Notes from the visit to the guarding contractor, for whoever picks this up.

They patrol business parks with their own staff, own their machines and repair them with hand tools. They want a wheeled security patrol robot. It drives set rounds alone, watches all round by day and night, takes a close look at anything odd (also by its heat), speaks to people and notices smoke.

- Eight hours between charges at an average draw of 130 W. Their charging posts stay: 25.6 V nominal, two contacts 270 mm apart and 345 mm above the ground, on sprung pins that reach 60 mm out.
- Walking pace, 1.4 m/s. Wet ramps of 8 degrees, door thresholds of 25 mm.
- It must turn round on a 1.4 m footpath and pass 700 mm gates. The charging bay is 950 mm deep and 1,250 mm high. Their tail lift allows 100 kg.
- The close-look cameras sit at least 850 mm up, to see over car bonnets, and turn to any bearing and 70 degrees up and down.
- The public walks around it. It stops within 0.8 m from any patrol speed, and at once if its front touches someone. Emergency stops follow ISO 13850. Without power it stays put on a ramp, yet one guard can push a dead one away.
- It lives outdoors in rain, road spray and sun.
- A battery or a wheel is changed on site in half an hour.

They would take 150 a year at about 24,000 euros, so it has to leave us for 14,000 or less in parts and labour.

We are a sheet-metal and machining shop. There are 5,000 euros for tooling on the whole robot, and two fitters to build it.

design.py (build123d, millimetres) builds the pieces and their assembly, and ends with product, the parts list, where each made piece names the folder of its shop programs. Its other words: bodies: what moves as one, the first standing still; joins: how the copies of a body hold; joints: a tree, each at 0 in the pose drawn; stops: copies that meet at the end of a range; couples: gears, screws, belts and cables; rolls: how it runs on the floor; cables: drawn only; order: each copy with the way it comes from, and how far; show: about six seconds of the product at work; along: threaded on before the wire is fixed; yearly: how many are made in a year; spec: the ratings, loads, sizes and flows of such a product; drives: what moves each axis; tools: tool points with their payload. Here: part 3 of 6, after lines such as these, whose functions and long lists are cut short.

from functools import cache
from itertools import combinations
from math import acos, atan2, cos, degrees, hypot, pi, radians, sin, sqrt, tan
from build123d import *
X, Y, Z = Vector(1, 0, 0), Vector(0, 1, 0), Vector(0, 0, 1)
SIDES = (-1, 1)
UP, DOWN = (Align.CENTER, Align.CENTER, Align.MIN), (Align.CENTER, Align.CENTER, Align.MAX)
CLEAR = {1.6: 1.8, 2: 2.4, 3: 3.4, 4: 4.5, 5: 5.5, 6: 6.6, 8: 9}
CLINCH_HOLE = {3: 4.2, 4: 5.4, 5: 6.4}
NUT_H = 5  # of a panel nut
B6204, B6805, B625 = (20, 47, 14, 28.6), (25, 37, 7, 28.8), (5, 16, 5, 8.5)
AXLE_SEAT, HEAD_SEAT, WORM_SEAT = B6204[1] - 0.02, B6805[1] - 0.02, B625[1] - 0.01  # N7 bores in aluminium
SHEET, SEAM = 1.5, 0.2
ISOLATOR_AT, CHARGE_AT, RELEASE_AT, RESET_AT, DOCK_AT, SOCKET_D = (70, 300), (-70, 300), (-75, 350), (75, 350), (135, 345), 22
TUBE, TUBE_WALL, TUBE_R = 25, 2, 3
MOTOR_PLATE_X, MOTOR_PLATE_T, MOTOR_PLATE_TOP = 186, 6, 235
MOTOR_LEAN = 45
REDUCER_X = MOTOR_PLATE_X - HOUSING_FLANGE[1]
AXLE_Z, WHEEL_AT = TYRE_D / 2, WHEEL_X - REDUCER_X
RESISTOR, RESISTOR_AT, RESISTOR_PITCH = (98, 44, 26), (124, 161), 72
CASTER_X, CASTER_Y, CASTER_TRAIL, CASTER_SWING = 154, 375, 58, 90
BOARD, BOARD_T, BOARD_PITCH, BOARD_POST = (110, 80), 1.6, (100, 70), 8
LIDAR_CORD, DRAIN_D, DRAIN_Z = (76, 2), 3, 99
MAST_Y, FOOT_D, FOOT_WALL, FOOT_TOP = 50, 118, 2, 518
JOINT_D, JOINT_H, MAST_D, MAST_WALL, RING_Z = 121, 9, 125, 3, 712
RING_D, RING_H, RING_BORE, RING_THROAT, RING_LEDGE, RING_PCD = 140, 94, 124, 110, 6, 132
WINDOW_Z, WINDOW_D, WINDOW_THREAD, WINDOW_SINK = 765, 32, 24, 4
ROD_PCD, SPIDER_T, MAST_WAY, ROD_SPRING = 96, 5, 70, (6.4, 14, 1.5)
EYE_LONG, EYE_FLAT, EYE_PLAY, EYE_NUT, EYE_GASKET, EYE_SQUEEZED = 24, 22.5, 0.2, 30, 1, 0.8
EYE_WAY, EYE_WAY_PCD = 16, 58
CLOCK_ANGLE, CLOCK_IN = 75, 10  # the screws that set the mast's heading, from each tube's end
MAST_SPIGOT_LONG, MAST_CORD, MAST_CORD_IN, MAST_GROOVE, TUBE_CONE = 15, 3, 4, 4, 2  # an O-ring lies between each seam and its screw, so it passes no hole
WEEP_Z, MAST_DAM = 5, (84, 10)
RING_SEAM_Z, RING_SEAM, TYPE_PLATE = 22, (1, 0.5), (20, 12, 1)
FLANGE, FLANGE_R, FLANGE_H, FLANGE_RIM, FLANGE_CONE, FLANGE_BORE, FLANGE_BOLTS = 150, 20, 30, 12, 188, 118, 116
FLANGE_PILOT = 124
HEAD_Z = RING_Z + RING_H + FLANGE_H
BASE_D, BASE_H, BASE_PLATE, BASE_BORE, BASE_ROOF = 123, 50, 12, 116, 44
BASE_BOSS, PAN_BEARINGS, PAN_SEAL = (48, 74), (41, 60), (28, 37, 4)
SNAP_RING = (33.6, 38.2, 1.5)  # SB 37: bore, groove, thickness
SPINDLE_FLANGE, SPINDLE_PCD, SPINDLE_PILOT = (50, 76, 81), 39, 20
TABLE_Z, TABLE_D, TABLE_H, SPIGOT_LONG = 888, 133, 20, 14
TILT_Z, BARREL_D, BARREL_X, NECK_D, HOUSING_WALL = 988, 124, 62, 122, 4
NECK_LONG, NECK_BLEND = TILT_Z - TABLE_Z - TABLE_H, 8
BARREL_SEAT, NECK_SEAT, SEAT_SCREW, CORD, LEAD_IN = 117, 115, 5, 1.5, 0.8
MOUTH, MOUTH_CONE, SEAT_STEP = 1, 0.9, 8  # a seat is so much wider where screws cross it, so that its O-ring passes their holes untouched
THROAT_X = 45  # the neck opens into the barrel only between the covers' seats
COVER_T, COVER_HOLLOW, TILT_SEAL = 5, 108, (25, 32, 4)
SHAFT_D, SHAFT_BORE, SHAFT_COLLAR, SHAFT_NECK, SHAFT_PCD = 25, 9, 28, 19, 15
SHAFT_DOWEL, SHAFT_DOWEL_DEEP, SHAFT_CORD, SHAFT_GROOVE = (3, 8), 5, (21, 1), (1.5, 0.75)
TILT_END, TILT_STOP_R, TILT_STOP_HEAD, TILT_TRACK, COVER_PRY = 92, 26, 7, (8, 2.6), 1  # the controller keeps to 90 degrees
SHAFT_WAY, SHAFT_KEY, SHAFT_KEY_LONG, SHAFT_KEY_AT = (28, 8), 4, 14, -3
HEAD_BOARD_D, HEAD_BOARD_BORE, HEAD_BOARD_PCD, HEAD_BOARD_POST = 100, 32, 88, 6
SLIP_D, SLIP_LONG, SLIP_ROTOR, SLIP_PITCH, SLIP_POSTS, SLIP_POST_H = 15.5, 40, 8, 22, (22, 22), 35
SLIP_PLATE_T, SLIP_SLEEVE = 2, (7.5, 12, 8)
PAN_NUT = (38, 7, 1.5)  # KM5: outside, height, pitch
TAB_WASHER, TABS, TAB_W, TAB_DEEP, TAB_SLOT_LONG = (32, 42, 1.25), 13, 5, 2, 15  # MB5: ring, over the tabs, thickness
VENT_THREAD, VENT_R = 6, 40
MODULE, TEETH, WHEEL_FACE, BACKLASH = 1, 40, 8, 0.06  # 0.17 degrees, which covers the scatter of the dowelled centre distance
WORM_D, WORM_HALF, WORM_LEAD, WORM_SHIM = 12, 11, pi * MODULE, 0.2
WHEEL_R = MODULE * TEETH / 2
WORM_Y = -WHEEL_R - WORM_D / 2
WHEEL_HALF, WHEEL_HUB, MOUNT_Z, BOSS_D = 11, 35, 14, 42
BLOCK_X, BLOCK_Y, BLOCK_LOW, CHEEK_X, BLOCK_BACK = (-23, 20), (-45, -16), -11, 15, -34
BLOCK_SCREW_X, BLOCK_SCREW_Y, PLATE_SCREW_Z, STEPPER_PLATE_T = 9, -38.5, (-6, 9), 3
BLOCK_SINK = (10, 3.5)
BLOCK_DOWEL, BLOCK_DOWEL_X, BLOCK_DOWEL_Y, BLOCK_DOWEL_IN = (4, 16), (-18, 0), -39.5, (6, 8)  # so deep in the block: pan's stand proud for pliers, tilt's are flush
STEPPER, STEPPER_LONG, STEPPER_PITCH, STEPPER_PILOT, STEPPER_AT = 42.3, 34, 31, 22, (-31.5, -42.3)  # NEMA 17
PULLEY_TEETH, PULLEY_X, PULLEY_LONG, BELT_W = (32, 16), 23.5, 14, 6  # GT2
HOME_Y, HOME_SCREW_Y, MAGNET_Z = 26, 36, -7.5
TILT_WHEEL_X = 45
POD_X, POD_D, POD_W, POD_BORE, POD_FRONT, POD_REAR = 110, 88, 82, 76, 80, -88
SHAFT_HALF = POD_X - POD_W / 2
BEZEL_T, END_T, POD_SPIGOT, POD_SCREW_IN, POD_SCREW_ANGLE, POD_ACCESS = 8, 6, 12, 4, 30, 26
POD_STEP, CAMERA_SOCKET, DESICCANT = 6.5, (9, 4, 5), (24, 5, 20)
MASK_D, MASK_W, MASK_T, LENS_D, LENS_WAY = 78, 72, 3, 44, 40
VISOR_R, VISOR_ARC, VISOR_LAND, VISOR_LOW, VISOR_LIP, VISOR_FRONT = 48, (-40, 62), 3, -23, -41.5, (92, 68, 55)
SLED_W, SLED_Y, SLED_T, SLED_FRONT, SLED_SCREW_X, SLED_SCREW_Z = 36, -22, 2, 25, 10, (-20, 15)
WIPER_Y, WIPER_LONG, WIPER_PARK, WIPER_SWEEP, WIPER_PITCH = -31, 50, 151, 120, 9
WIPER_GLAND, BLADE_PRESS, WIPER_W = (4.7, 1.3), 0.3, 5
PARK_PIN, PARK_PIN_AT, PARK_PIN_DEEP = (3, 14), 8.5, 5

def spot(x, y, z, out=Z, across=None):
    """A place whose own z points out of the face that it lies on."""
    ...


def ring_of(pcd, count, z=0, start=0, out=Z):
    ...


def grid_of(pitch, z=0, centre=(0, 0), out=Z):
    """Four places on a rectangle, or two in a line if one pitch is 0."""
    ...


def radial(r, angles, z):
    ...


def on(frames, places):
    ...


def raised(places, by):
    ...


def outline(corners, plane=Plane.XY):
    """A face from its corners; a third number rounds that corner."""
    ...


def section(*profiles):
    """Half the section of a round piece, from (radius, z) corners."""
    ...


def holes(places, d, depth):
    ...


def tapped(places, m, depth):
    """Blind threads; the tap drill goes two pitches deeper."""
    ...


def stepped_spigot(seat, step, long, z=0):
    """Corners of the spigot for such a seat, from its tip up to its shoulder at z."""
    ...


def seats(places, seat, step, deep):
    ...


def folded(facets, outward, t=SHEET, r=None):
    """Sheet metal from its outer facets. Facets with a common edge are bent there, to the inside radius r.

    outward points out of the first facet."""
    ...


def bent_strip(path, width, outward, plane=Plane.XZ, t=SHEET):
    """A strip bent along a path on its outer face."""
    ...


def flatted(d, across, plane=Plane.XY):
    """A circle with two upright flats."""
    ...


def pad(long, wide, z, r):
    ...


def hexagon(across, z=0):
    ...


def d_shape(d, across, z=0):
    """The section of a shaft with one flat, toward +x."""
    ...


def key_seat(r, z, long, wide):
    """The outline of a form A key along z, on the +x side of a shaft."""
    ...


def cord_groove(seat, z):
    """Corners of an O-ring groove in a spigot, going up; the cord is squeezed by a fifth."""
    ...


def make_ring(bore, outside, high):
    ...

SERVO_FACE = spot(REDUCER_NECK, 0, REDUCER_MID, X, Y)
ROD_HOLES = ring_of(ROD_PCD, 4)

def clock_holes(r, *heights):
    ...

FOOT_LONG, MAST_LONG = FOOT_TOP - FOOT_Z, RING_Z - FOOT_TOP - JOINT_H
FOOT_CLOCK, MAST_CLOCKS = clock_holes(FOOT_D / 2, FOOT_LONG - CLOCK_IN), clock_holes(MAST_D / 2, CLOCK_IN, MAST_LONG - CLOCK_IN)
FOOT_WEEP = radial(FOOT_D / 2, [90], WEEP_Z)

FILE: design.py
def tube_bore(d, wall, long):
    """Corners of a mast tube's bore, going up; a cone at each end leads the O-ring in."""
    r = d / 2 - wall
    return [(r + LEAD_IN, 0), (r, TUBE_CONE), (r, long - TUBE_CONE), (r + LEAD_IN, long)]


@cache
def make_foot_tube():
    with BuildPart() as tube:
        revolve(section([(FOOT_D / 2 - FOOT_WALL, 0)], tube_bore(FOOT_D, FOOT_WALL, FOOT_LONG)[2:], [(FOOT_D / 2, FOOT_LONG), (FOOT_D / 2, 0)]), Axis.Z)
        holes(FOOT_CLOCK, CLEAR[3], FOOT_WALL + 1)
        holes(FOOT_WEEP, DRAIN_D, FOOT_WALL + 1)
    return tube.part


def make_mast_dam():
    """Closed-cell foam round the cable way: dew that runs down inside the mast leaves by the weep hole."""
    return make_ring(MAST_WAY, *MAST_DAM)


SPIGOT_PLAY = 0.4  # in a tube as drawn
MAST_SPIGOT, FOOT_SPIGOT = (MAST_D - SPIGOT_PLAY) / 2 - MAST_WALL, (FOOT_D - SPIGOT_PLAY) / 2 - FOOT_WALL


def mast_spigot(r):
    """Corners of a spigot, from its tip up to its shoulder at z = 0."""
    return [(r - 1, -MAST_SPIGOT_LONG), (r, 1 - MAST_SPIGOT_LONG), (r, 0)]


def mast_groove(r, z):
    """Corners of the groove in a spigot of radius r; the tube squeezes the cord by a fifth."""
    floor, half = r + SPIGOT_PLAY / 2 - 0.8 * MAST_CORD, MAST_GROOVE / 2
    return [(r, z - half), (floor, z - half), (floor, z + half), (r, z + half)]


JOINT_OUTSIDE = mast_spigot(FOOT_SPIGOT) + [(JOINT_D / 2, 0), (MAST_D / 2 - 0.5, JOINT_H)] + [(r, JOINT_H - z) for r, z in mast_spigot(MAST_SPIGOT)[::-1]]
JOINT_GROOVES = [mast_groove(FOOT_SPIGOT, -MAST_CORD_IN), mast_groove(MAST_SPIGOT, JOINT_H + MAST_CORD_IN)]
JOINT_BORE = 104
JOINT_TAPS, RING_CLOCK = clock_holes(FOOT_SPIGOT, -CLOCK_IN) + clock_holes(MAST_SPIGOT, JOINT_H + CLOCK_IN), clock_holes(MAST_SPIGOT, -CLOCK_IN)


@cache
def make_tie_rod():
    with BuildPart() as rod:
        Cylinder(3, ROD_LONG, align=DOWN)
        chamfer(rod.edges().sort_by(Axis.Z)[0], 0.6)
    return rod.part


@cache
def make_mast_joint():
    """The black ring that joins the foot to the mast; metal, since the tie rods' load goes through it."""
    with BuildPart() as joint:
        revolve(section(JOINT_OUTSIDE[:2], JOINT_GROOVES[0], JOINT_OUTSIDE[2:-2], JOINT_GROOVES[1], JOINT_OUTSIDE[-2:], [(JOINT_BORE / 2, JOINT_OUTSIDE[-1][1]), (JOINT_BORE / 2, JOINT_OUTSIDE[0][1])]), Axis.Z)
        holes(JOINT_TAPS, 3, 8)
    return joint.part


@cache
def make_mast_tube():
    with BuildPart() as tube:
        revolve(section(tube_bore(MAST_D, MAST_WALL, MAST_LONG), [(MAST_D / 2, MAST_LONG), (MAST_D / 2, 0)]), Axis.Z)
        holes(MAST_CLOCKS, CLEAR[3], MAST_WALL + 1)
    return tube.part


RING_OUTSIDE = mast_spigot(MAST_SPIGOT) + [(MAST_D / 2 + 0.5, 0), (RING_D / 2, 11), (RING_D / 2, RING_H)]
RING_GROOVE = mast_groove(MAST_SPIGOT, -MAST_CORD_IN)
RING_SEAM_LINE = [(RING_D / 2 - deep * RING_SEAM[1], RING_SEAM_Z + side * RING_SEAM[0] / 2) for side, deep in ((-1, 0), (-1, 1), (1, 1), (1, 0))]
RING_INSIDE = [(RING_BORE / 2 + 0.5, RING_H), (RING_BORE / 2, RING_H - 0.5), (RING_BORE / 2, RING_LEDGE + 4), (RING_THROAT / 2, RING_LEDGE + 4), (RING_THROAT / 2, -MAST_SPIGOT_LONG)]
RING_FLOOR = RING_INSIDE[2][1]
WINDOW_ANGLES = range(0, 360, 45)
WINDOWS = radial(RING_D / 2 - WINDOW_SINK, WINDOW_ANGLES, WINDOW_Z - RING_Z)
RING_TAPS = ring_of(RING_PCD, 4, RING_H)
MICROPHONE = radial(RING_D / 2, [270], WINDOW_Z - RING_Z - 21)
EYE_WAYS = ring_of(EYE_WAY_PCD, len(WINDOWS), SPIDER_T)
EYE_NUT_IN = RING_D / 2 - WINDOW_SINK - sqrt(RING_BORE**2 - EYE_NUT**2) / 2  # where a nut's rim meets the ring's bore


def window_outline():
    """Its flat, at the top, keeps a camera's picture upright."""
    with BuildSketch() as sketch:
        add(d_shape(WINDOW_THREAD + EYE_PLAY, EYE_FLAT + 1.5 * EYE_PLAY))
        fillet(vertices().group_by(Axis.X)[-1], 3.2)
    return sketch.sketch


@cache
def make_camera_ring():
    with BuildPart() as ring:
        revolve(section(RING_OUTSIDE[:2], RING_GROOVE, RING_OUTSIDE[2:-1], RING_SEAM_LINE, RING_OUTSIDE[-1:], RING_INSIDE), Axis.Z)
        holes(raised(WINDOWS, WINDOW_SINK), WINDOW_D + 0.2, WINDOW_SINK)
        for window in WINDOWS:
            extrude(window * window_outline(), -12, mode=Mode.SUBTRACT)
        holes(RING_CLOCK, 3, 6)
        holes(MICROPHONE, 6, 10)
        tapped(RING_TAPS, 4, 11)
    return ring.part


@cache
def make_ring_eye(lens):
    """A flush camera or infrared lamp: its thread has a flat, and a nut inside the ring draws it on its gasket."""
    with BuildPart() as eye:
        extrude(d_shape(WINDOW_THREAD, EYE_FLAT), -EYE_LONG)
        Cylinder(WINDOW_D / 2, WINDOW_SINK - 1.5, align=UP)
        if lens:
            with Locations((0, 0, WINDOW_SINK - 1.5)):
                Cone(5, 7.5, 2, align=DOWN, mode=Mode.SUBTRACT)
            with Locations((0, 0, -1.5)):
                Sphere(4)
    return eye.part


@cache
def make_eye_nut():
    with BuildPart() as nut:
        add(make_ring(WINDOW_THREAD, EYE_NUT, NUT_H))
        with Locations((0, 0, NUT_H)):
            Box(3, EYE_NUT, 1.5, align=DOWN, mode=Mode.SUBTRACT)  # for the key
    return nut.part


@cache
def make_rod_plate():
    """The tie rods pull the camera ring down on the mast through this plate. It carries the head's socket."""
    with BuildPart() as plate:
        add(make_ring(SOCKET_D + 0.3, RING_BORE - 0.6, SPIDER_T))
        holes(EYE_WAYS, EYE_WAY, SPIDER_T)
        holes(raised(ROD_HOLES, SPIDER_T), CLEAR[6], SPIDER_T)
    return plate.part


ROD_LONG = 320
FLANGE_OUTSIDE = [(RING_BORE / 2 - 0.6, -4), (RING_BORE / 2 - 0.05, -3.4), (RING_BORE / 2 - 0.05, 0), (RING_D / 2, 0), (FLANGE_CONE / 2, FLANGE_H - FLANGE_RIM), (FLANGE_CONE / 2, FLANGE_H),
                  (FLANGE_PILOT / 2 - 0.05, FLANGE_H), (FLANGE_PILOT / 2 - 0.05, FLANGE_H + 1.5), (FLANGE_PILOT / 2 - 0.5, FLANGE_H + 2)]
FLANGE_TAPS, FLANGE_THREAD, FLANGE_SCREW_Z = grid_of((FLANGE_BOLTS, FLANGE_BOLTS), FLANGE_H), 14, 12
FLANGE_SINKS = ring_of(RING_PCD, 4, FLANGE_H)


@cache
def make_head_flange():
    with BuildPart() as flange:
        revolve(section(FLANGE_OUTSIDE, [(FLANGE_BORE / 2, FLANGE_OUTSIDE[-1][1]), (FLANGE_BORE / 2, FLANGE_OUTSIDE[0][1])]), Axis.Z)
        extrude(pad(FLANGE, FLANGE, 0, FLANGE_R), 2 * FLANGE_H, both=True, mode=Mode.INTERSECT)
        holes(FLANGE_SINKS, 7.6, FLANGE_H - FLANGE_SCREW_Z)
        holes(FLANGE_SINKS, CLEAR[4], FLANGE_H)
        tapped(FLANGE_TAPS, 6, FLANGE_THREAD)
    return flange.part


@cache
def make_type_plate():
    with BuildPart() as plate:
        extrude(pad(*TYPE_PLATE[:2], 0, 1), TYPE_PLATE[2])
    return plate.part


# ---------------------------------------------------------------- worm drive

WORM_AXIS = spot(0, WORM_Y, 0, X, Y)
STEPPER_FACE = spot(BLOCK_X[1], *STEPPER_AT, X, Y)
BLOCK_TAPS = grid_of((2 * BLOCK_SCREW_X, 0), MOUNT_Z, (0, BLOCK_SCREW_Y))
BLOCK_DOWELS = [spot(x, BLOCK_DOWEL_Y, MOUNT_Z) for x in BLOCK_DOWEL_X]  # they hold the mesh: a shove of 150 N on a pod puts 1.7 kN on one, 135 MPa in shear
BLOCK_DOWEL_HOLE = (BLOCK_DOWEL[0] + 0.02, max(BLOCK_DOWEL_IN) + 1)
PLATE_TAPS = [spot(BLOCK_X[1], BLOCK_SCREW_Y, z, X) for z in PLATE_SCREW_Z]
STEPPER_HOLES = grid_of((STEPPER_PITCH, STEPPER_PITCH))
HOME_TAP = spot(0, HOME_SCREW_Y, MOUNT_Z, -Z)
COLLAR_HIGH = WHEEL_HALF - WHEEL_FACE / 2
COLLAR_SIZE, WHEEL_SPACER = (SHAFT_D + 0.1, WHEEL_HUB, COLLAR_HIGH), (SHAFT_D + 0.2, SHAFT_COLLAR + 0.4, COLLAR_HIGH)
WHEEL_KEYWAY, MAGNET = SHAFT_D / 2 + 1.8, radial(WHEEL_HUB / 2, [180], COLLAR_HIGH / 2)  # the magnet meets its switch with the pods looking straight down
SHAFT_KEY_DEEP, FLANK = 2.5, tan(radians(20))


def tooth_gap(z):
    """The room that the worm's thread sweeps out of the wheel at height z, toward -y."""
    def flank(u, side):
        """u counts from the worm's axis toward the wheel; the point is turned back from where it touches."""
        r = hypot(u, z)
        x = MODULE * atan2(z, u) / 2 + side * (WORM_LEAD / 4 - (r - WORM_D / 2) * FLANK)
        touch = (u - WORM_D / 2) / (MODULE * z / r**2 / 2 + side * FLANK * u / r)
        return Vector(touch, WORM_Y + u).rotate(Axis.Z, degrees((x - touch) / WHEEL_R))

    root = sqrt((WORM_D / 2 + 1.25 * MODULE) ** 2 - z**2)
    tip = WORM_D / 2 - MODULE * (1.2 + abs(z) / 10)
    left, right = ([flank(u, side) for u in (tip, (tip + root) / 2, root)] for side in SIDES)
    floor = [side[-1].normalized() * (-WORM_Y - root - 0.1) for side in (left, right)]
    mouth = [side[0].normalized() * (WHEEL_R + 4 * MODULE) for side in (right, left)]
    with BuildSketch(Plane.XY.offset(z)) as sketch:
        with BuildLine():
            ThreePointArc(*left)
            Polyline(left[-1], *floor, right[-1])
            ThreePointArc(*right[::-1])
            Polyline(right[0], *mouth, left[0])
        make_face()
    return sketch.sketch


@cache
def make_worm_wheel():
    """Throated, so that its teeth bear along a line; it runs in worm grease."""
    half = WHEEL_FACE / 2
    with BuildPart() as gap:
        loft([tooth_gap((half + 0.1) * k / 2) for k in range(-2, 3)])
    with BuildPart() as wheel:
        Cylinder(WHEEL_R + 1.5 * MODULE, WHEEL_FACE)
        Torus(-WORM_Y, WORM_D / 2 - MODULE, mode=Mode.SUBTRACT)
        with PolarLocations(0, TEETH, 180 / TEETH):
            add(gap.part, mode=Mode.SUBTRACT)
        holes([spot(0, 0, half)], SHAFT_D + 0.02, WHEEL_FACE)
        Box(WHEEL_KEYWAY, SHAFT_KEY, WHEEL_FACE, align=(Align.MIN, Align.CENTER, Align.CENTER), mode=Mode.SUBTRACT)
    return wheel.part


@cache
def make_home_collar():
    """Sits on the wheel's key and carries the home magnet."""
    with BuildPart() as collar:
        add(make_ring(*COLLAR_SIZE))
        Box(WHEEL_KEYWAY, SHAFT_KEY, COLLAR_HIGH, align=(Align.MIN, Align.CENTER, Align.MIN), mode=Mode.SUBTRACT)
        holes(MAGNET, 4.1, 2.1)
    return collar.part


def make_worm_wheel_spacer():
    return make_ring(*WHEEL_SPACER)


WORM_TIP, WORM_ROOT, WORM_END = WORM_D / 2 + MODULE, WORM_D / 2 - 1.25 * MODULE, PULLEY_X + PULLEY_LONG
WORM_GAP = WORM_LEAD / 2 + BACKLASH - 2.5 * MODULE * FLANK  # the groove's width at its root
WORM_OUTSIDE = [(B625[0] / 2 - 0.3, -BLOCK_X[1]), (B625[0] / 2, 0.3 - BLOCK_X[1]), (B625[0] / 2, -CHEEK_X), (4, -CHEEK_X), (4, -WORM_HALF), (WORM_TIP - 1, -WORM_HALF), (WORM_TIP, 1 - WORM_HALF),
                (WORM_TIP, WORM_HALF - 1), (WORM_TIP - 1, WORM_HALF), (4, WORM_HALF), (4, CHEEK_X), (B625[0] / 2, CHEEK_X), (B625[0] / 2, WORM_END - 0.3), (B625[0] / 2 - 0.3, WORM_END)]
SHAFT_FLAT = 2

@cache
def make_worm():
    """One start, right-handed; the small lead angle holds the head without a brake."""
    start, deep = -4 * WORM_LEAD, 2.5 * MODULE
    flare = deep * FLANK
    groove = section([(WORM_ROOT, start - WORM_GAP / 2), (WORM_ROOT + deep, start - WORM_GAP / 2 - flare), (WORM_ROOT + deep, start + WORM_GAP / 2 + flare), (WORM_ROOT, start + WORM_GAP / 2)])
    turn = Solid.sweep(groove.face(), Edge.make_helix(WORM_LEAD, WORM_LEAD, WORM_D / 2, (0, 0, start)), is_frenet=True)
    with BuildPart() as worm:
        revolve(section([(0, -BLOCK_X[1])], WORM_OUTSIDE, [(0, WORM_END)]), Axis.Z)
        for k in range(8):
            add(Pos(0, 0, k * WORM_LEAD) * turn, mode=Mode.SUBTRACT)
        with Locations((SHAFT_FLAT, 0, PULLEY_X)):
            Box(2, 6, PULLEY_LONG, align=(Align.MIN, Align.CENTER, Align.MIN), mode=Mode.SUBTRACT)  # for the pulley's set screw
    return worm.part


BLOCK_OUTLINE = [(BLOCK_X[0], BLOCK_Y[0]), (BLOCK_X[1], BLOCK_Y[0]), (BLOCK_X[1], BLOCK_Y[1]), (CHEEK_X, BLOCK_Y[1]), (CHEEK_X, BLOCK_BACK, 4.5), (-CHEEK_X, BLOCK_BACK, 4.5), (-CHEEK_X, BLOCK_Y[1]), (BLOCK_X[0], BLOCK_Y[1])]
BLOCK_BORE, BLOCK_BORE_DEEP = raised([WORM_AXIS], BLOCK_X[1]), 2 * BLOCK_X[1] + WORM_SHIM


@cache
def make_worm_block():
    with BuildPart() as block:
        extrude(outline(BLOCK_OUTLINE, Plane.XY.offset(BLOCK_LOW)), MOUNT_Z - BLOCK_LOW)
        holes(BLOCK_BORE, WORM_SEAT, BLOCK_BORE_DEEP)
        holes(BLOCK_BORE, 12, BLOCK_X[1] - BLOCK_X[0])
        tapped(BLOCK_TAPS, 4, 12)
        holes(BLOCK_DOWELS, *BLOCK_DOWEL_HOLE)
        tapped(PLATE_TAPS, 3, 6.5)
    return block.part


@cache
def make_stepper_plate():
    """Its x and y are the drive's y and z. It also shuts in the worm's bearing; the slots tension the belt."""
    y, z = STEPPER_AT
    half = STEPPER / 2 - 1.5
    with BuildPart() as plate:
        extrude(outline([(BLOCK_Y[0] - 1, MOUNT_Z - 0.5, 3), (BLOCK_Y[1] - 0.5, MOUNT_Z - 0.5, 3), (BLOCK_Y[1] - 0.5, z + half + 6), (y + half, z + half, 3), (y + half, z - half - 1, 4), (y - half, z - half - 1, 4),
                         (y - half, z + half, 3), (BLOCK_Y[0] - 1, z + half + 8)]), STEPPER_PLATE_T)
        with BuildSketch():
            with Locations(STEPPER_AT):
                SlotCenterToCenter(1.5, STEPPER_PILOT + 0.4, rotation=90)
                with GridLocations(STEPPER_PITCH, STEPPER_PITCH, 2, 2):
                    SlotCenterToCenter(1.5, CLEAR[3], rotation=90)
            with Locations((WORM_Y, 0)):
                Circle(5.5)
            with Locations(*[(BLOCK_SCREW_Y, at) for at in PLATE_SCREW_Z]):
                Circle(CLEAR[3] / 2)
        extrude(amount=STEPPER_PLATE_T, mode=Mode.SUBTRACT)
    return plate.part


@cache
def make_stepper_case():
    with BuildPart() as case:
        Box(STEPPER, STEPPER, STEPPER_LONG, align=DOWN)
        chamfer(case.edges().filter_by(Axis.Z), 4)
        Cylinder(STEPPER_PILOT / 2, 2, align=UP)
        holes([spot(0, 0, 2)], 5.1, STEPPER_LONG)
        holes(STEPPER_HOLES, 3, 4.5)
    return case.part


@cache
def make_stepper_rotor():
    with BuildPart() as rotor:
        with Locations((0, 0, 4)):
            Cylinder(2.5, STEPPER_LONG + 1.9, align=DOWN)
        extrude(d_shape(5, 2.5 + SHAFT_FLAT, 4), WORM_END - BLOCK_X[1] - 4)
    return rotor.part


def pulley_r(teeth):
    return teeth / pi - 0.25


PULLEY_SCREW = spot(6, 0, 3, X)


@cache
def make_pulley(teeth):
    r, low = pulley_r(teeth), PULLEY_LONG - BELT_W - 1.4
    with BuildPart() as pulley:
        with BuildSketch(Plane.XY.offset(low)):
            Circle(r)
            with PolarLocations(r - 0.2, teeth):
                Circle(0.55, mode=Mode.SUBTRACT)
        extrude(amount=BELT_W + 0.8)
        Cylinder(6.5, low, align=UP)
        with Locations((0, 0, low - 0.6), (0, 0, PULLEY_LONG - 0.6)):
            Cylinder(r + 1.7, 0.6, align=UP)  # flanges
        holes([spot(0, 0, PULLEY_LONG)], 5, PULLEY_LONG)
        holes(raised([PULLEY_SCREW], 1), 3, 6)
    return pulley.part


@cache
def make_belt():
    """The back of a GT2 belt; its x and y are the drive's y and z."""
    def wrap(by):
        (big, small), a, b = (pulley_r(teeth) + by for teeth in PULLEY_TEETH), Vector(WORM_Y, 0), Vector(STEPPER_AT)
        way = (b - a).normalized()
        touch = [way.rotate(Axis.Z, side * degrees(acos((big - small) / (b - a).length))) for side in SIDES]
        with BuildSketch() as sketch:
            with BuildLine():
                ThreePointArc(a + touch[0] * big, a - way * big, a + touch[1] * big)
                ThreePointArc(b + touch[0] * small, b + way * small, b + touch[1] * small)
                for normal in touch:
                    Line(a + normal * big, b + normal * small)
            make_face()
        return sketch.sketch

    with BuildPart() as belt:
        extrude(wrap(0.8), BELT_W, dir=Z)
        extrude(wrap(0), BELT_W, dir=Z, mode=Mode.SUBTRACT)
    return belt.part


@cache
def make_home_switch():
    with BuildPart() as switch:
        with Locations((0, HOME_Y, MOUNT_Z)):
            Box(10, 8, MOUNT_Z - MAGNET_Z + 3, align=DOWN)
            with Locations((0, 8, 0)):
                Box(10, 14, 4, align=DOWN)
        holes(raised([HOME_TAP], 4), CLEAR[3], 4)
    return switch.part


# ---------------------------------------------------------------- pan axis; z counts from the base's underside

PAN_DRIVE = Pos(0, 0, BASE_ROOF - MOUNT_Z)
BASE_LIP = PAN_BEARINGS[0] - 2
BASE_OUTSIDE = [(BASE_D / 2, BASE_PLATE), (BASE_D / 2, BASE_H - 1), (BASE_D / 2 - 1, BASE_H), (BASE_BOSS[0] / 2, BASE_H), (BASE_BOSS[0] / 2, BASE_BOSS[1] - 1), (BASE_BOSS[0] / 2 - 1, BASE_BOSS[1])]
SNAP_Z, SNAP_GROOVE = PAN_BEARINGS[1] + B6805[2], SNAP_RING[2] + 0.1
BASE_SEAT = [(HEAD_SEAT / 2 + 0.4, BASE_BOSS[1]), (HEAD_SEAT / 2, BASE_BOSS[1] - 0.4), (HEAD_SEAT / 2, PAN_BEARINGS[0]), (16.5, PAN_BEARINGS[0]), (16.5, BASE_LIP)]
BASE_HOLLOW = [(FLANGE_PILOT / 2, 0), (FLANGE_PILOT / 2, 2.5), (BASE_BORE / 2, 2.5), (BASE_BORE / 2, BASE_ROOF), (BOSS_D / 2, BASE_ROOF), (BOSS_D / 2, BASE_LIP)]
BASE_BOLTS = grid_of((FLANGE_BOLTS, FLANGE_BOLTS), BASE_PLATE)
BASE_BLOCK_HOLES, BASE_DOWELS = (raised(places, BASE_H - MOUNT_Z) for places in (BLOCK_TAPS, BLOCK_DOWELS))
SLIP_POST_TAPS = grid_of((2 * SLIP_POSTS[0], 0), MOUNT_Z, (0, SLIP_POSTS[1]), -Z)
BASE_TAPS = on([PAN_DRIVE], SLIP_POST_TAPS + [HOME_TAP])


@cache
def make_pan_base():
    with BuildPart() as base:
        extrude(pad(FLANGE, FLANGE, 0, FLANGE_R), BASE_PLATE)
        revolve(section([(0, BASE_PLATE)], BASE_OUTSIDE, [(0, BASE_BOSS[1])]), Axis.Z)
        revolve(section([(0, 0)], BASE_HOLLOW, BASE_SEAT[::-1], [(0, BASE_BOSS[1])]), Axis.Z, mode=Mode.SUBTRACT)
        holes([spot(0, 0, SNAP_Z + SNAP_GROOVE)], SNAP_RING[1], SNAP_GROOVE)
        holes(BASE_BOLTS, CLEAR[6], BASE_PLATE)
        holes(BASE_BLOCK_HOLES, CLEAR[4], BASE_H - BASE_ROOF)
        holes(BASE_DOWELS, BLOCK_DOWEL[0], BASE_H - BASE_ROOF)
        holes(BASE_TAPS, 3, BASE_H - BASE_ROOF)
    return base.part


NUT_SEAT = BASE_ROOF - MOUNT_Z - WHEEL_HALF - TAB_WASHER[2]
SPINDLE_LOW, SPINDLE_SHOULDER, SPINDLE_TOP = NUT_SEAT - PAN_NUT[1] - 0.75, PAN_BEARINGS[1] + B6805[2], SPINDLE_FLANGE[2] + 3
SLIP_Z = BASE_ROOF - SLIP_POST_H - SLIP_PLATE_T  # underside of the slip ring's plate
SPINDLE_OUTSIDE = [(SHAFT_D / 2 - 1, SPINDLE_LOW), (SHAFT_D / 2, SPINDLE_LOW + 1), (SHAFT_D / 2, SPINDLE_SHOULDER), (SHAFT_COLLAR / 2 - 0.3, SPINDLE_SHOULDER), (SHAFT_COLLAR / 2, SPINDLE_SHOULDER + 0.6),
                   (SHAFT_COLLAR / 2, SPINDLE_FLANGE[1]), (SPINDLE_FLANGE[0] / 2, SPINDLE_FLANGE[1]), (SPINDLE_FLANGE[0] / 2, SPINDLE_FLANGE[2]), (SPINDLE_PILOT / 2 - 0.03, SPINDLE_FLANGE[2]),
                   (SPINDLE_PILOT / 2 - 0.03, SPINDLE_TOP - 0.5), (SPINDLE_PILOT / 2 - 0.5, SPINDLE_TOP)]
SPINDLE_BORE, SPINDLE_BORE_DEEP = SLIP_D + 1, SLIP_Z + SLIP_LONG + 1 - SPINDLE_LOW
SPINDLE_TAPS = ring_of(SPINDLE_PCD, 4, SPINDLE_FLANGE[2], 45)
SPINDLE_KEY_Z = BASE_ROOF - MOUNT_Z + SHAFT_KEY_AT
TAB_SLOT_Z = SPINDLE_LOW + (TAB_SLOT_LONG - TAB_W) / 2 - 0.5


def tab_slot():
    """For the tab washer: across the thread, opposite the key, and open at the spindle's end."""
    return Rot(0, 0, 180) * key_seat(SHAFT_D / 2, TAB_SLOT_Z, TAB_SLOT_LONG, TAB_W)


@cache
def make_pan_spindle():
    with BuildPart() as spindle:
        revolve(section([(SLIP_SLEEVE[1] / 2, SPINDLE_LOW)], SPINDLE_OUTSIDE, [(SLIP_SLEEVE[1] / 2, SPINDLE_TOP)]), Axis.Z)
        holes([spot(0, 0, SPINDLE_LOW, -Z)], SPINDLE_BORE, SPINDLE_BORE_DEEP)
        extrude(key_seat(SHAFT_D / 2, SPINDLE_KEY_Z, SHAFT_KEY_LONG, SHAFT_KEY), -SHAFT_KEY_DEEP, mode=Mode.SUBTRACT)
        extrude(tab_slot(), -SHAFT_KEY_DEEP, mode=Mode.SUBTRACT)
        holes(SPINDLE_TAPS, 4, SPINDLE_FLANGE[2] - SPINDLE_FLANGE[1])
    return spindle.part


PAN_GAP = PAN_BEARINGS[1] - PAN_BEARINGS[0] - B6805[2]
PAN_SPACERS = {"inner": (SHAFT_D + 0.2, SHAFT_COLLAR + 0.4, PAN_GAP), "outer": (33, B6805[1] - 0.2, PAN_GAP)}


def make_pan_inner_spacer():
    return make_ring(*PAN_SPACERS["inner"])


def make_pan_outer_spacer():
    return make_ring(*PAN_SPACERS["outer"])


@cache
def make_pan_nut():
    with BuildPart() as nut:
        add(make_ring(SHAFT_D, *PAN_NUT[:2]))
        with PolarLocations(PAN_NUT[0] / 2, 4):
            Box(2 * TAB_DEEP, TAB_W, PAN_NUT[1], align=UP, mode=Mode.SUBTRACT)
    return nut.part


@cache
def make_tab_washer():
    """Its inner tab lies in the spindle's slot; an outer one is bent down into a slot of the nut."""
    (ring, tips, t), wide, bend = TAB_WASHER, TAB_W - 0.2, PAN_NUT[0] / 2 - TAB_DEEP + 0.2
    with BuildPart() as washer:
        with BuildSketch():
            Circle(ring / 2)
            with PolarLocations(ring / 2, TABS):
                Rectangle(tips - ring, wide)  # the other tabs are drawn flat
            Circle(SHAFT_D / 2 + 0.1, mode=Mode.SUBTRACT)
            with Locations((-SHAFT_D / 2, 0)):
                Rectangle(2 * TAB_DEEP, wide)
            with Locations((bend + t, 0)):
                Rectangle(tips, TAB_W, align=(Align.MIN, Align.CENTER), mode=Mode.SUBTRACT)
        extrude(amount=t)
        with Locations((bend + t / 2, 0)):
            Box(t, wide, 3, align=DOWN)
    return washer.part


SLIP_TAPS = grid_of((SLIP_PITCH, 0), out=-Z)


@cache
def make_slip_ring_plate():
    x, y = SLIP_POSTS
    with BuildPart() as plate:
        extrude(outline([(-15, -10, 3), (15, -10, 3), (x + 6, y - 4, 4), (x + 6, y + 6, 4), (-x - 6, y + 6, 4), (-x - 6, y - 4, 4)]), SLIP_PLATE_T)
        holes([spot(0, 0, SLIP_PLATE_T)], SLIP_D + 0.3, SLIP_PLATE_T)
        holes(grid_of((2 * x, 0), SLIP_PLATE_T, (0, y)), CLEAR[3], SLIP_PLATE_T)
        holes(SLIP_TAPS, 2, SLIP_PLATE_T)
    return plate.part


@cache
def make_slip_ring_case():
    with BuildPart() as case:
        Cylinder(SLIP_D / 2, SLIP_LONG, align=UP)
        with BuildSketch():
            SlotOverall(SLIP_PITCH + 7, SLIP_D + 1)
        extrude(amount=-2)
        holes([spot(0, 0, SLIP_LONG)], SLIP_ROTOR + 0.1, SLIP_LONG - 10)
        holes(raised(SLIP_TAPS, 2), CLEAR[2], 2)
    return case.part


def make_slip_ring_sleeve():
    """Soft hose that turns the slip ring's rotor and lets it float in the spindle."""
    return make_ring(SLIP_SLEEVE[0], SLIP_SLEEVE[1] + 0.4, SLIP_SLEEVE[2])


TABLE_FLOOR, TABLE_TOP = HEAD_Z + SPINDLE_FLANGE[2] - TABLE_Z, TABLE_H + SPIGOT_LONG
TABLE_CORD = TABLE_TOP - 2.8
TABLE_OUTSIDE = [(TABLE_D / 2, 0), (TABLE_D / 2, 3), (TABLE_D / 2 - 2.5, TABLE_H - 5), (NECK_D / 2 + 0.5, TABLE_H)] + [(r, TABLE_H - z) for r, z in stepped_spigot(NECK_SEAT, SEAT_STEP, SPIGOT_LONG)[::-1]]
TABLE_INSIDE = [(BASE_D / 2, 0), (BASE_D / 2 - 1.5, TABLE_H - 6), (52, TABLE_H - 6), (52, TABLE_FLOOR), (SPINDLE_PILOT / 2, TABLE_FLOOR), (SPINDLE_PILOT / 2, TABLE_TOP)]
NECK_ANGLES = (-30, 90, 210)
TABLE_TAPS, TABLE_HOLES = radial((NECK_SEAT + MOUTH) / 2, NECK_ANGLES, TABLE_H + SEAT_SCREW), ring_of(SPINDLE_PCD, 4, TABLE_TOP, 45)
TABLE_VENT = spot(0, VENT_R, TABLE_FLOOR, -Z)


@cache
def make_pan_table():
    """Carries the housing; its skirt sheds rain over the base."""
    with BuildPart() as table:
        revolve(section(TABLE_OUTSIDE[:-2], cord_groove(NECK_SEAT, TABLE_CORD), TABLE_OUTSIDE[-2:], TABLE_INSIDE[::-1]), Axis.Z)
        holes(TABLE_TAPS, 4, 7.5)
        holes(TABLE_HOLES, CLEAR[4], TABLE_TOP - TABLE_FLOOR)
        holes([TABLE_VENT], VENT_THREAD, TABLE_TOP - TABLE_FLOOR)
    return table.part


@cache
def make_head_vent():
    """Housing and pods breathe through its membrane, in the dry under the table, so a shower draws no water past their seals."""
    with BuildPart() as vent:
        extrude(hexagon(10), 4)
        Cylinder(VENT_THREAD / 2, TABLE_TOP - TABLE_FLOOR, align=DOWN)
        holes([spot(0, 0, 3)], 3, TABLE_TOP - TABLE_FLOOR + 3)
        holes(radial(5, (30, 150, 270), 2), 1.5, 5)  # without the membrane
    return vent.part


# ---------------------------------------------------------------- tilt axis

BARREL_ENDS = [spot(side * BARREL_X, 0, 0, X * side) for side in SIDES]
NECK_END = spot(0, 0, -NECK_LONG, -Z)
BARREL_HOLES = [spot(side * (BARREL_X - SEAT_SCREW), way * BARREL_D / 2, 0, Y * way) for side in SIDES for way in SIDES]
NECK_HOLES = radial(NECK_D / 2, NECK_ANGLES, SEAT_SCREW - NECK_LONG)
SEAT_DEEP = SPIGOT_LONG + 1


def tee(barrel, half, neck, long, blend=0):
    with BuildPart() as body:
        Cylinder(barrel / 2, 2 * (half + 2 * blend), rotation=(0, 90, 0))
        Cylinder(neck / 2, long, align=DOWN, rotation=(0, 0, 45))
        if blend:
            fillet(body.edges().filter_by(GeomType.BSPLINE), blend)
            Box(2 * half, 2 * barrel, 3 * long, mode=Mode.INTERSECT)
    return body.part


def tee_hollow(barrel, half, neck, long, floor):
    """Above floor, the neck's hollow is no wider than the throat."""
    with BuildPart() as throat:
        Cylinder(neck / 2, long, align=DOWN, rotation=(0, 0, 45))
        with Locations(*[(side * (THROAT_X + neck / 2), 0, 0) for side in SIDES]):
            Box(neck, neck, floor, align=DOWN, mode=Mode.SUBTRACT)
        Cylinder(barrel / 2, 2 * half, rotation=(0, 90, 0))
    return throat.part


@cache
def make_tee_housing():
    with BuildPart() as housing:
        add(tee(BARREL_D, BARREL_X, NECK_D, NECK_LONG, NECK_BLEND))
        add(tee_hollow(BARREL_D - 2 * HOUSING_WALL, BARREL_X, NECK_D - 2 * HOUSING_WALL, NECK_LONG, NECK_LONG), mode=Mode.SUBTRACT)
        seats(BARREL_ENDS, BARREL_SEAT, SEAT_STEP, SEAT_DEEP)
        seats([NECK_END], NECK_SEAT, SEAT_STEP, SEAT_DEEP)
        holes(BARREL_HOLES + NECK_HOLES, CLEAR[4], HOUSING_WALL + 1)
    return housing.part


COVER_SEAT = BARREL_X - TILT_WHEEL_X  # a cover is drawn in the worm drive's axes
COVER_FACE, COVER_LOW = COVER_SEAT + COVER_T, COVER_SEAT - SPIGOT_LONG
COVER_CORD = COVER_LOW + 2.8
COVER_OUTSIDE = stepped_spigot(BARREL_SEAT, SEAT_STEP, SPIGOT_LONG, COVER_SEAT) + [
    (BARREL_D / 2 - COVER_PRY, COVER_SEAT), (BARREL_D / 2, COVER_SEAT + COVER_PRY), (BARREL_D / 2, COVER_SEAT + COVER_PRY + 0.5), (BARREL_D / 2 - 6, COVER_FACE)]  # a blade in the seam's chamfer lifts it
COVER_DISH = [(COVER_HOLLOW / 2, COVER_LOW), (COVER_HOLLOW / 2, MOUNT_Z), (BOSS_D / 2, MOUNT_Z), (BOSS_D / 2, WHEEL_HALF)]
COVER_BORE = [(HEAD_SEAT / 2 + 0.4, WHEEL_HALF), (HEAD_SEAT / 2, WHEEL_HALF + 0.4), (HEAD_SEAT / 2, WHEEL_HALF + B6805[2]), (TILT_SEAL[1] / 2, WHEEL_HALF + B6805[2]), (TILT_SEAL[1] / 2, COVER_FACE)]
COVER_TAPS = radial((BARREL_SEAT + MOUTH) / 2, (0, 180), COVER_SEAT - SEAT_SCREW)
COVER_SINKS, COVER_DOWELS = (raised(places, COVER_FACE - MOUNT_Z) for places in (BLOCK_TAPS, BLOCK_DOWELS))
HEAD_BOARD_TAPS, COVER_THREAD = ring_of(HEAD_BOARD_PCD, 3, MOUNT_Z, 90, -Z), 5


TRACK_HALF = TILT_END - degrees((TILT_TRACK[0] - TILT_STOP_HEAD) / 2 / TILT_STOP_R)


def track_middle(drive):
    """The stop screw of a pod runs in this arc, on the front half of the cover, and meets its ends."""
    return [Vector(TILT_STOP_R * (1 if drive else -1), 0, COVER_FACE).rotate(Axis.Z, turn) for turn in (-TRACK_HALF, 0, TRACK_HALF)]


def cover(drive):
    with BuildPart() as plate:
        revolve(section(COVER_OUTSIDE[:2], cord_groove(BARREL_SEAT, COVER_CORD), COVER_OUTSIDE[2:], COVER_BORE[::-1], COVER_DISH[::-1]), Axis.Z)
        holes(COVER_TAPS, 4, 6.5)
        tapped([HOME_TAP] if drive else HEAD_BOARD_TAPS, 3, COVER_THREAD)
        with BuildSketch(Plane.XY.offset(COVER_FACE)):
            SlotArc(Edge.make_three_point_arc(*[(p.X, p.Y) for p in track_middle(drive)]), TILT_TRACK[0])
        extrude(amount=TILT_TRACK[1], both=True, mode=Mode.SUBTRACT)
        if drive:
            holes(COVER_SINKS, *BLOCK_SINK)
            holes(COVER_SINKS, CLEAR[4], COVER_FACE - MOUNT_Z)
            holes(COVER_DOWELS, BLOCK_DOWEL[0], COVER_FACE - MOUNT_Z)
    return plate.part


@cache
def make_drive_cover():
    return cover(drive=True)


@cache
def make_board_cover():
    return cover(drive=False)


HEAD_BOARD_HOLES = ring_of(HEAD_BOARD_PCD, 3, BOARD_T, 90)


@cache
def make_head_board():
    with BuildPart() as board:
        add(make_ring(HEAD_BOARD_BORE, HEAD_BOARD_D, BOARD_T))
        holes(HEAD_BOARD_HOLES, 3.2, BOARD_T)
    return board.part


SHAFT_SEAT, SHAFT_WHEEL = TILT_WHEEL_X + WHEEL_HALF, TILT_WHEEL_X - WHEEL_HALF  # +z is the drive's end
SHAFT_END = [(SHAFT_D / 2, SHAFT_HALF - 0.5), (SHAFT_D / 2 - 0.4, SHAFT_HALF)]
SHAFT_WAIST = [(SHAFT_COLLAR / 2, 3 - SHAFT_SEAT), (SHAFT_NECK / 2, 11 - SHAFT_SEAT), (SHAFT_NECK / 2, SHAFT_WHEEL - 7), (SHAFT_COLLAR / 2, SHAFT_WHEEL - 2)]  # leaves room for the motor
SHAFT_OUTSIDE = [(r, -z) for r, z in SHAFT_END[::-1]] + [(SHAFT_D / 2, -SHAFT_SEAT), (SHAFT_COLLAR / 2, -SHAFT_SEAT), *SHAFT_WAIST, (SHAFT_COLLAR / 2, SHAFT_WHEEL), (SHAFT_D / 2, SHAFT_WHEEL)] + SHAFT_END
SHAFT_TAPS = [place for side in SIDES for place in ring_of(SHAFT_PCD, 4, side * SHAFT_HALF, 45, Z * side)]
SHAFT_DOWELS = [place for side in SIDES for place in ring_of(SHAFT_PCD, 2, side * SHAFT_HALF, 0, Z * side)]


@cache
def make_tilt_shaft():
    with BuildPart() as shaft:
        revolve(section(SHAFT_OUTSIDE, [(SHAFT_BORE / 2, SHAFT_OUTSIDE[-1][1]), (SHAFT_BORE / 2, SHAFT_OUTSIDE[0][1])]), Axis.Z)
        extrude(key_seat(SHAFT_D / 2, TILT_WHEEL_X + SHAFT_KEY_AT, SHAFT_KEY_LONG, SHAFT_KEY), -SHAFT_KEY_DEEP, mode=Mode.SUBTRACT)
        with BuildSketch(Plane.ZX):
            SlotOverall(*SHAFT_WAY)  # the pods' leads go in here
        extrude(amount=SHAFT_NECK, mode=Mode.SUBTRACT)
        tapped(SHAFT_TAPS, 3, 8)
        holes(SHAFT_DOWELS, SHAFT_DOWEL[0], SHAFT_DOWEL_DEEP + 1)
    return shaft.part


# ---------------------------------------------------------------- pods

TUBE_FRONT, TUBE_REAR = POD_FRONT - BEZEL_T, POD_REAR + END_T
POD_MID, POD_HALF = (TUBE_FRONT + TUBE_REAR) / 2, (TUBE_FRONT - TUBE_REAR) / 2
POD_TOP_ANGLES, POD_LOW_ANGLES = ([way + side * POD_SCREW_ANGLE for side in SIDES] for way in (90, 270))
POD_SCREW_Z = (TUBE_FRONT - POD_SCREW_IN, TUBE_REAR + POD_SCREW_IN)
POD_HOLES = [place for z in POD_SCREW_Z for place in radial(POD_D / 2, POD_TOP_ANGLES + POD_LOW_ANGLES, z)]
POD_MOUNT, POD_DOOR = spot(-POD_BORE / 2, 0, 0, X), spot(POD_W / 2, 0, 0, X)
POD_MOUNT_HOLES = on([POD_MOUNT], ring_of(SHAFT_PCD, 4, start=45))
POD_WALL = (POD_W - POD_BORE) / 2
POD_SEAT, TILT_STOP = spot(-POD_W / 2, 0, 0, -X, Z), spot(-POD_W / 2, 0, TILT_STOP_R, -X)
POD_DOWELS = on([POD_SEAT], ring_of(SHAFT_PCD, 2))


@cache
def make_pod_tube():
    """Its -x flat is screwed to the tilt shaft, through the door in the other flat. Two dowels aim it; an O-ring runs round them and the screws."""
    with BuildPart() as tube:
        extrude(flatted(POD_D, POD_W, Plane.XY.offset(POD_MID)), POD_HALF, both=True)
        holes([spot(0, 0, TUBE_FRONT)], POD_BORE, 2 * POD_HALF)
        seats([spot(0, 0, TUBE_FRONT), spot(0, 0, TUBE_REAR, -Z)], POD_BORE, POD_STEP, POD_SPIGOT)
        holes([POD_DOOR], POD_ACCESS, (POD_W + POD_BORE) / 2)
        holes([POD_MOUNT], SHAFT_BORE, 4)
        holes(POD_DOWELS, SHAFT_DOWEL[0] + 0.02, 4)
        holes([TILT_STOP], 4, 4)
        with Locations(POD_SEAT * Pos(0, 0, -SHAFT_GROOVE[1])):
            add(make_ring(sum(SHAFT_CORD) - SHAFT_GROOVE[0], sum(SHAFT_CORD) + SHAFT_GROOVE[0], SHAFT_GROOVE[1]), mode=Mode.SUBTRACT)
        holes(POD_MOUNT_HOLES, CLEAR[3], 4)
        holes(POD_HOLES, CLEAR[3], 8)
    return tube.part


def pod_lid_outside(t):
    """A lid's flange stands on z = 0, its spigot below."""
    return stepped_spigot(POD_BORE, POD_STEP, POD_SPIGOT) + [(POD_D / 2, 0), (POD_D / 2, t - 1), (POD_D / 2 - 1, t)]


POD_CORD = 2.6 - POD_SPIGOT
LID_TAPS = radial((POD_BORE + MOUTH) / 2, POD_TOP_ANGLES + POD_LOW_ANGLES, -POD_SCREW_IN)
WIPER_HOLE, WIPER_SCREWS = spot(0, WIPER_Y, BEZEL_T - MASK_T), grid_of((WIPER_PITCH, 0), BEZEL_T - MASK_T, (0, WIPER_Y))
WIPER_SINK, WIPER_BACK = 7, spot(0, WIPER_Y, -POD_SPIGOT, -Z)
END_HOLLOW, END_HOLES = 58, grid_of((2 * SLED_SCREW_X, 0), END_T)
LID_THREAD = 6.5
PARK = Pos(0, WIPER_Y, BEZEL_T - MASK_T) * Rot(0, 0, WIPER_PARK) * Pos(PARK_PIN_AT, (WIPER_W + PARK_PIN[0]) / 2)  # the arm stalls on this pin to find its zero


def lid_section(t):
    outside = pod_lid_outside(t)
    return section([(0, -POD_SPIGOT)], outside[:2], cord_groove(POD_BORE, POD_CORD), outside[2:], [(0, t)])


@cache
def make_bezel():
    with BuildPart() as bezel:
        revolve(lid_section(BEZEL_T), Axis.Z)
        extrude(flatted(POD_D + 2, POD_W), POD_SPIGOT, both=True, mode=Mode.INTERSECT)
        extrude(flatted(MASK_D + 0.4, MASK_W + 0.4, Plane.XY.offset(BEZEL_T)), -MASK_T, mode=Mode.SUBTRACT)
        holes([spot(0, 0, BEZEL_T)], LENS_WAY, BEZEL_T + POD_SPIGOT)
        holes([WIPER_HOLE], 3.2, BEZEL_T + POD_SPIGOT)
        holes([WIPER_BACK], *WIPER_GLAND)  # the motor's face shuts the shaft's O-ring in
        holes([PARK], PARK_PIN[0], PARK_PIN_DEEP + 1)
        holes(WIPER_SCREWS, 3.4, WIPER_SINK)
        holes(WIPER_SCREWS, CLEAR[1.6], BEZEL_T + POD_SPIGOT)
        tapped(LID_TAPS, 3, LID_THREAD)
    return bezel.part


@cache
def make_end_cap():
    with BuildPart() as cap:
        revolve(lid_section(END_T), Axis.Z)
        extrude(flatted(POD_D + 2, POD_W), POD_SPIGOT, both=True, mode=Mode.INTERSECT)
        holes([spot(0, 0, -POD_SPIGOT, -Z)], END_HOLLOW, POD_SPIGOT)
        holes(END_HOLES, CLEAR[3], END_T)
        tapped(LID_TAPS, 3, LID_THREAD)
    return cap.part


def mask(wiper):
    with BuildPart() as plate:
        extrude(flatted(MASK_D, MASK_W), MASK_T)
        holes([spot(0, 0, MASK_T)], LENS_D + 0.3, MASK_T)
        if wiper:
            holes([spot(0, WIPER_Y, MASK_T), spot(PARK.position.X, PARK.position.Y, MASK_T)], 3.4, MASK_T)
    return plate.part


@cache
def make_camera_mask():
    return mask(wiper=True)


@cache
def make_thermal_mask():
    return mask(wiper=False)


SLED_NUTS = [spot(side * SLED_SCREW_X, 0, TUBE_REAR + SLED_T) for side in SIDES]
SLED_SCREWS = [spot(0, SLED_Y - SLED_T, z, -Y) for z in SLED_SCREW_Z]


@cache
def make_sled():
    wide = SLED_W - 6
    with BuildPart() as sled:
        add(bent_strip([(10, TUBE_REAR), (SLED_Y - SLED_T, TUBE_REAR), (SLED_Y - SLED_T, SLED_FRONT)], wide, -Z, Plane.YZ, SLED_T))
        holes(SLED_NUTS, CLINCH_HOLE[3], SLED_T)
        holes(SLED_SCREWS, CLEAR[3], SLED_T)
    return sled.part


MODULE_HOLES = raised(SLED_SCREWS, -SLED_T)


@cache
def make_camera(rear, front):
    """A zoom block or a thermal core, with its lens."""
    with BuildPart() as camera:
        with Locations((0, 0, rear)):
            Box(42, -2 * SLED_Y, front - rear, align=UP)
        fillet(camera.edges().filter_by(Axis.Z), 3)
        Cylinder(LENS_WAY / 2 - 1, TUBE_FRONT + 2, align=UP)
        with Locations((0, 0, rear)):
            Box(*CAMERA_SOCKET, align=DOWN)
        holes(MODULE_HOLES, 3, 6)
    return camera.part


@cache
def make_desiccant():
    with BuildPart() as sachet:
        Box(*DESICCANT, align=(Align.CENTER, Align.MIN, Align.MIN))
        fillet(sachet.edges().filter_by(Axis.Z), 2)
    return sachet.part


VISOR_SCREWS = [place for z in POD_SCREW_Z for place in radial(VISOR_R + SHEET, POD_TOP_ANGLES, z)]


def visor_front(angle):
    return VISOR_FRONT[0] - (VISOR_FRONT[0] - VISOR_FRONT[1]) * (angle / VISOR_ARC[1]) ** 2


@cache
def make_left_visor():
    """A rolled roof with a skirt down the outer side, and a level lip toward the barrel."""
    ray = lambda angle, r, z: Vector(r * sin(radians(angle)), r * cos(radians(angle)), z)
    slab = lambda angle, r0, r1, z0, z1: Wire.make_polygon([ray(angle, r0, z0), ray(angle, r1, z0), ray(angle, r1, z1), ray(angle, r0, z1)])
    (first, last), outer, land = VISOR_ARC, VISOR_R + SHEET, VISOR_LAND
    roof = Solid.revolve(Face(slab(last, VISOR_R, outer, POD_REAR, VISOR_FRONT[0] + 1)), last - first, Axis.Z)
    peak = Solid.make_loft([slab(a, VISOR_R - 4, outer + 4, visor_front(a), VISOR_FRONT[0] + 9) for a in range(first - 4, last + 5, 10)])
    eave, crease = ray(last, outer, 0), ray(last, outer, 0) + ray(last + 90, land, 0)
    rear, front = Z * POD_REAR, Z * (VISOR_FRONT[1] - 1)
    foot = Vector(crease.X, VISOR_LOW)
    root, gutter = ray(first, outer, 0), ray(first, outer, 0) + ray(first - 90, land, 0)
    lip, lip_front = Vector(VISOR_LIP, gutter.Y), Z * (visor_front(first) - 1)
    with BuildPart() as visor:
        add(roof)
        add(peak, mode=Mode.SUBTRACT)
        add(folded([[eave + rear, crease + rear, crease + front, eave + front], [crease + rear, foot + rear, foot + Z * VISOR_FRONT[2], crease + front]], X))
        add(folded([[a + rear, b + rear, b + lip_front, a + lip_front] for a, b in ((root, gutter), (gutter, lip))], Y))
        holes(raised(VISOR_SCREWS, 1), CLEAR[3], SHEET + 2)
    return visor.part


@cache
def make_right_visor():
    with BuildPart() as visor:
        add(mirror(make_left_visor(), Plane.YZ, mode=Mode.PRIVATE))
    return visor.part


@cache
def make_door_plug():
    with BuildPart() as plug:
        Cylinder(POD_ACCESS / 2 + 2, 1.5, align=UP)
        Cylinder(POD_ACCESS / 2 + 0.4, 5, align=DOWN)
    return plug.part


WIPER_TAPS = grid_of((WIPER_PITCH, 0))
WIPER_REACH = BEZEL_T + POD_SPIGOT  # from the motor's face to the window
WIPER_HUB, WIPER_T = (9, 6), 2.5


@cache
def make_wiper_motor():
    with BuildPart() as motor:
        Box(12, 10, 9, align=DOWN)
        extrude(flatted(12, 10, Plane.XY.rotated((0, 0, 90))), -32)
        holes([spot(0, 0, 0)], 3.1, 8)
        holes(WIPER_TAPS, 1.6, 3)
    return motor.part


@cache
def make_wiper_shaft():
    with BuildPart() as shaft:
        with Locations((0, 0, WIPER_REACH)):
            Cylinder(1.5, WIPER_REACH + 7.9, align=DOWN)
        extrude(d_shape(3, 2.5, WIPER_REACH), WIPER_HUB[1] + 0.5)
    return shaft.part


WIPER_TAP = spot(-WIPER_HUB[0] / 2, 0, WIPER_HUB[1] / 2, -X)


@cache
def make_wiper_arm():
    """z = 0 is its outer face; it lies along +x. It ends with its blade, so that it clears the pan table when the pod looks down."""
    with BuildPart() as arm:
        with BuildSketch():
            SlotCenterPoint((WIPER_LONG / 2 - 1, 0), (0, 0), WIPER_W)
            Circle(WIPER_HUB[0] / 2)
            fillet(vertices().filter_by(lambda v: 0 < v.X < WIPER_HUB[0] / 2 and v.Y), 3)
        extrude(amount=WIPER_T)
        Cylinder(WIPER_HUB[0] / 2, WIPER_HUB[1], align=UP)
        holes([spot(0, 0, WIPER_HUB[1])], 3.05, WIPER_HUB[1])
        holes([WIPER_TAP], 2, WIPER_HUB[0] / 2)
    return arm.part


@cache
def make_wiper_blade():
    lip = WIPER_HUB[1] + 0.5 + BLADE_PRESS
    with BuildPart() as blade:
        extrude(outline([(-2, WIPER_T), (2, WIPER_T), (2, WIPER_T + 1), (0.4, WIPER_T + 2), (0.4, lip), (-0.4, lip), (-0.4, WIPER_T + 2), (-2, WIPER_T + 1)], Plane.YZ.offset(10)), WIPER_LONG - 10)
    return blade.part


# ---------------------------------------------------------------- where everything stands; of a pair, the right one (-x) comes first

HERE = [Location()]
HALF = TUBE / 2
DRIVES = [spot(side * REDUCER_X, 0, AXLE_Z, X * side, Y.rotate(Axis.X, MOTOR_LEAN)) for side in SIDES]
WHEELS, SERVOS = raised(DRIVES, WHEEL_AT), on(DRIVES, [SERVO_FACE])
RESISTORS = [spot(side * MOTOR_PLATE_X, *RESISTOR_AT, X * -side, Y) for side in SIDES]
CASTERS = [Pos(side * CASTER_X, CASTER_Y) for side in SIDES]

FORKS = on(CASTERS, [Rot(0, 0, CASTER_SWING)])
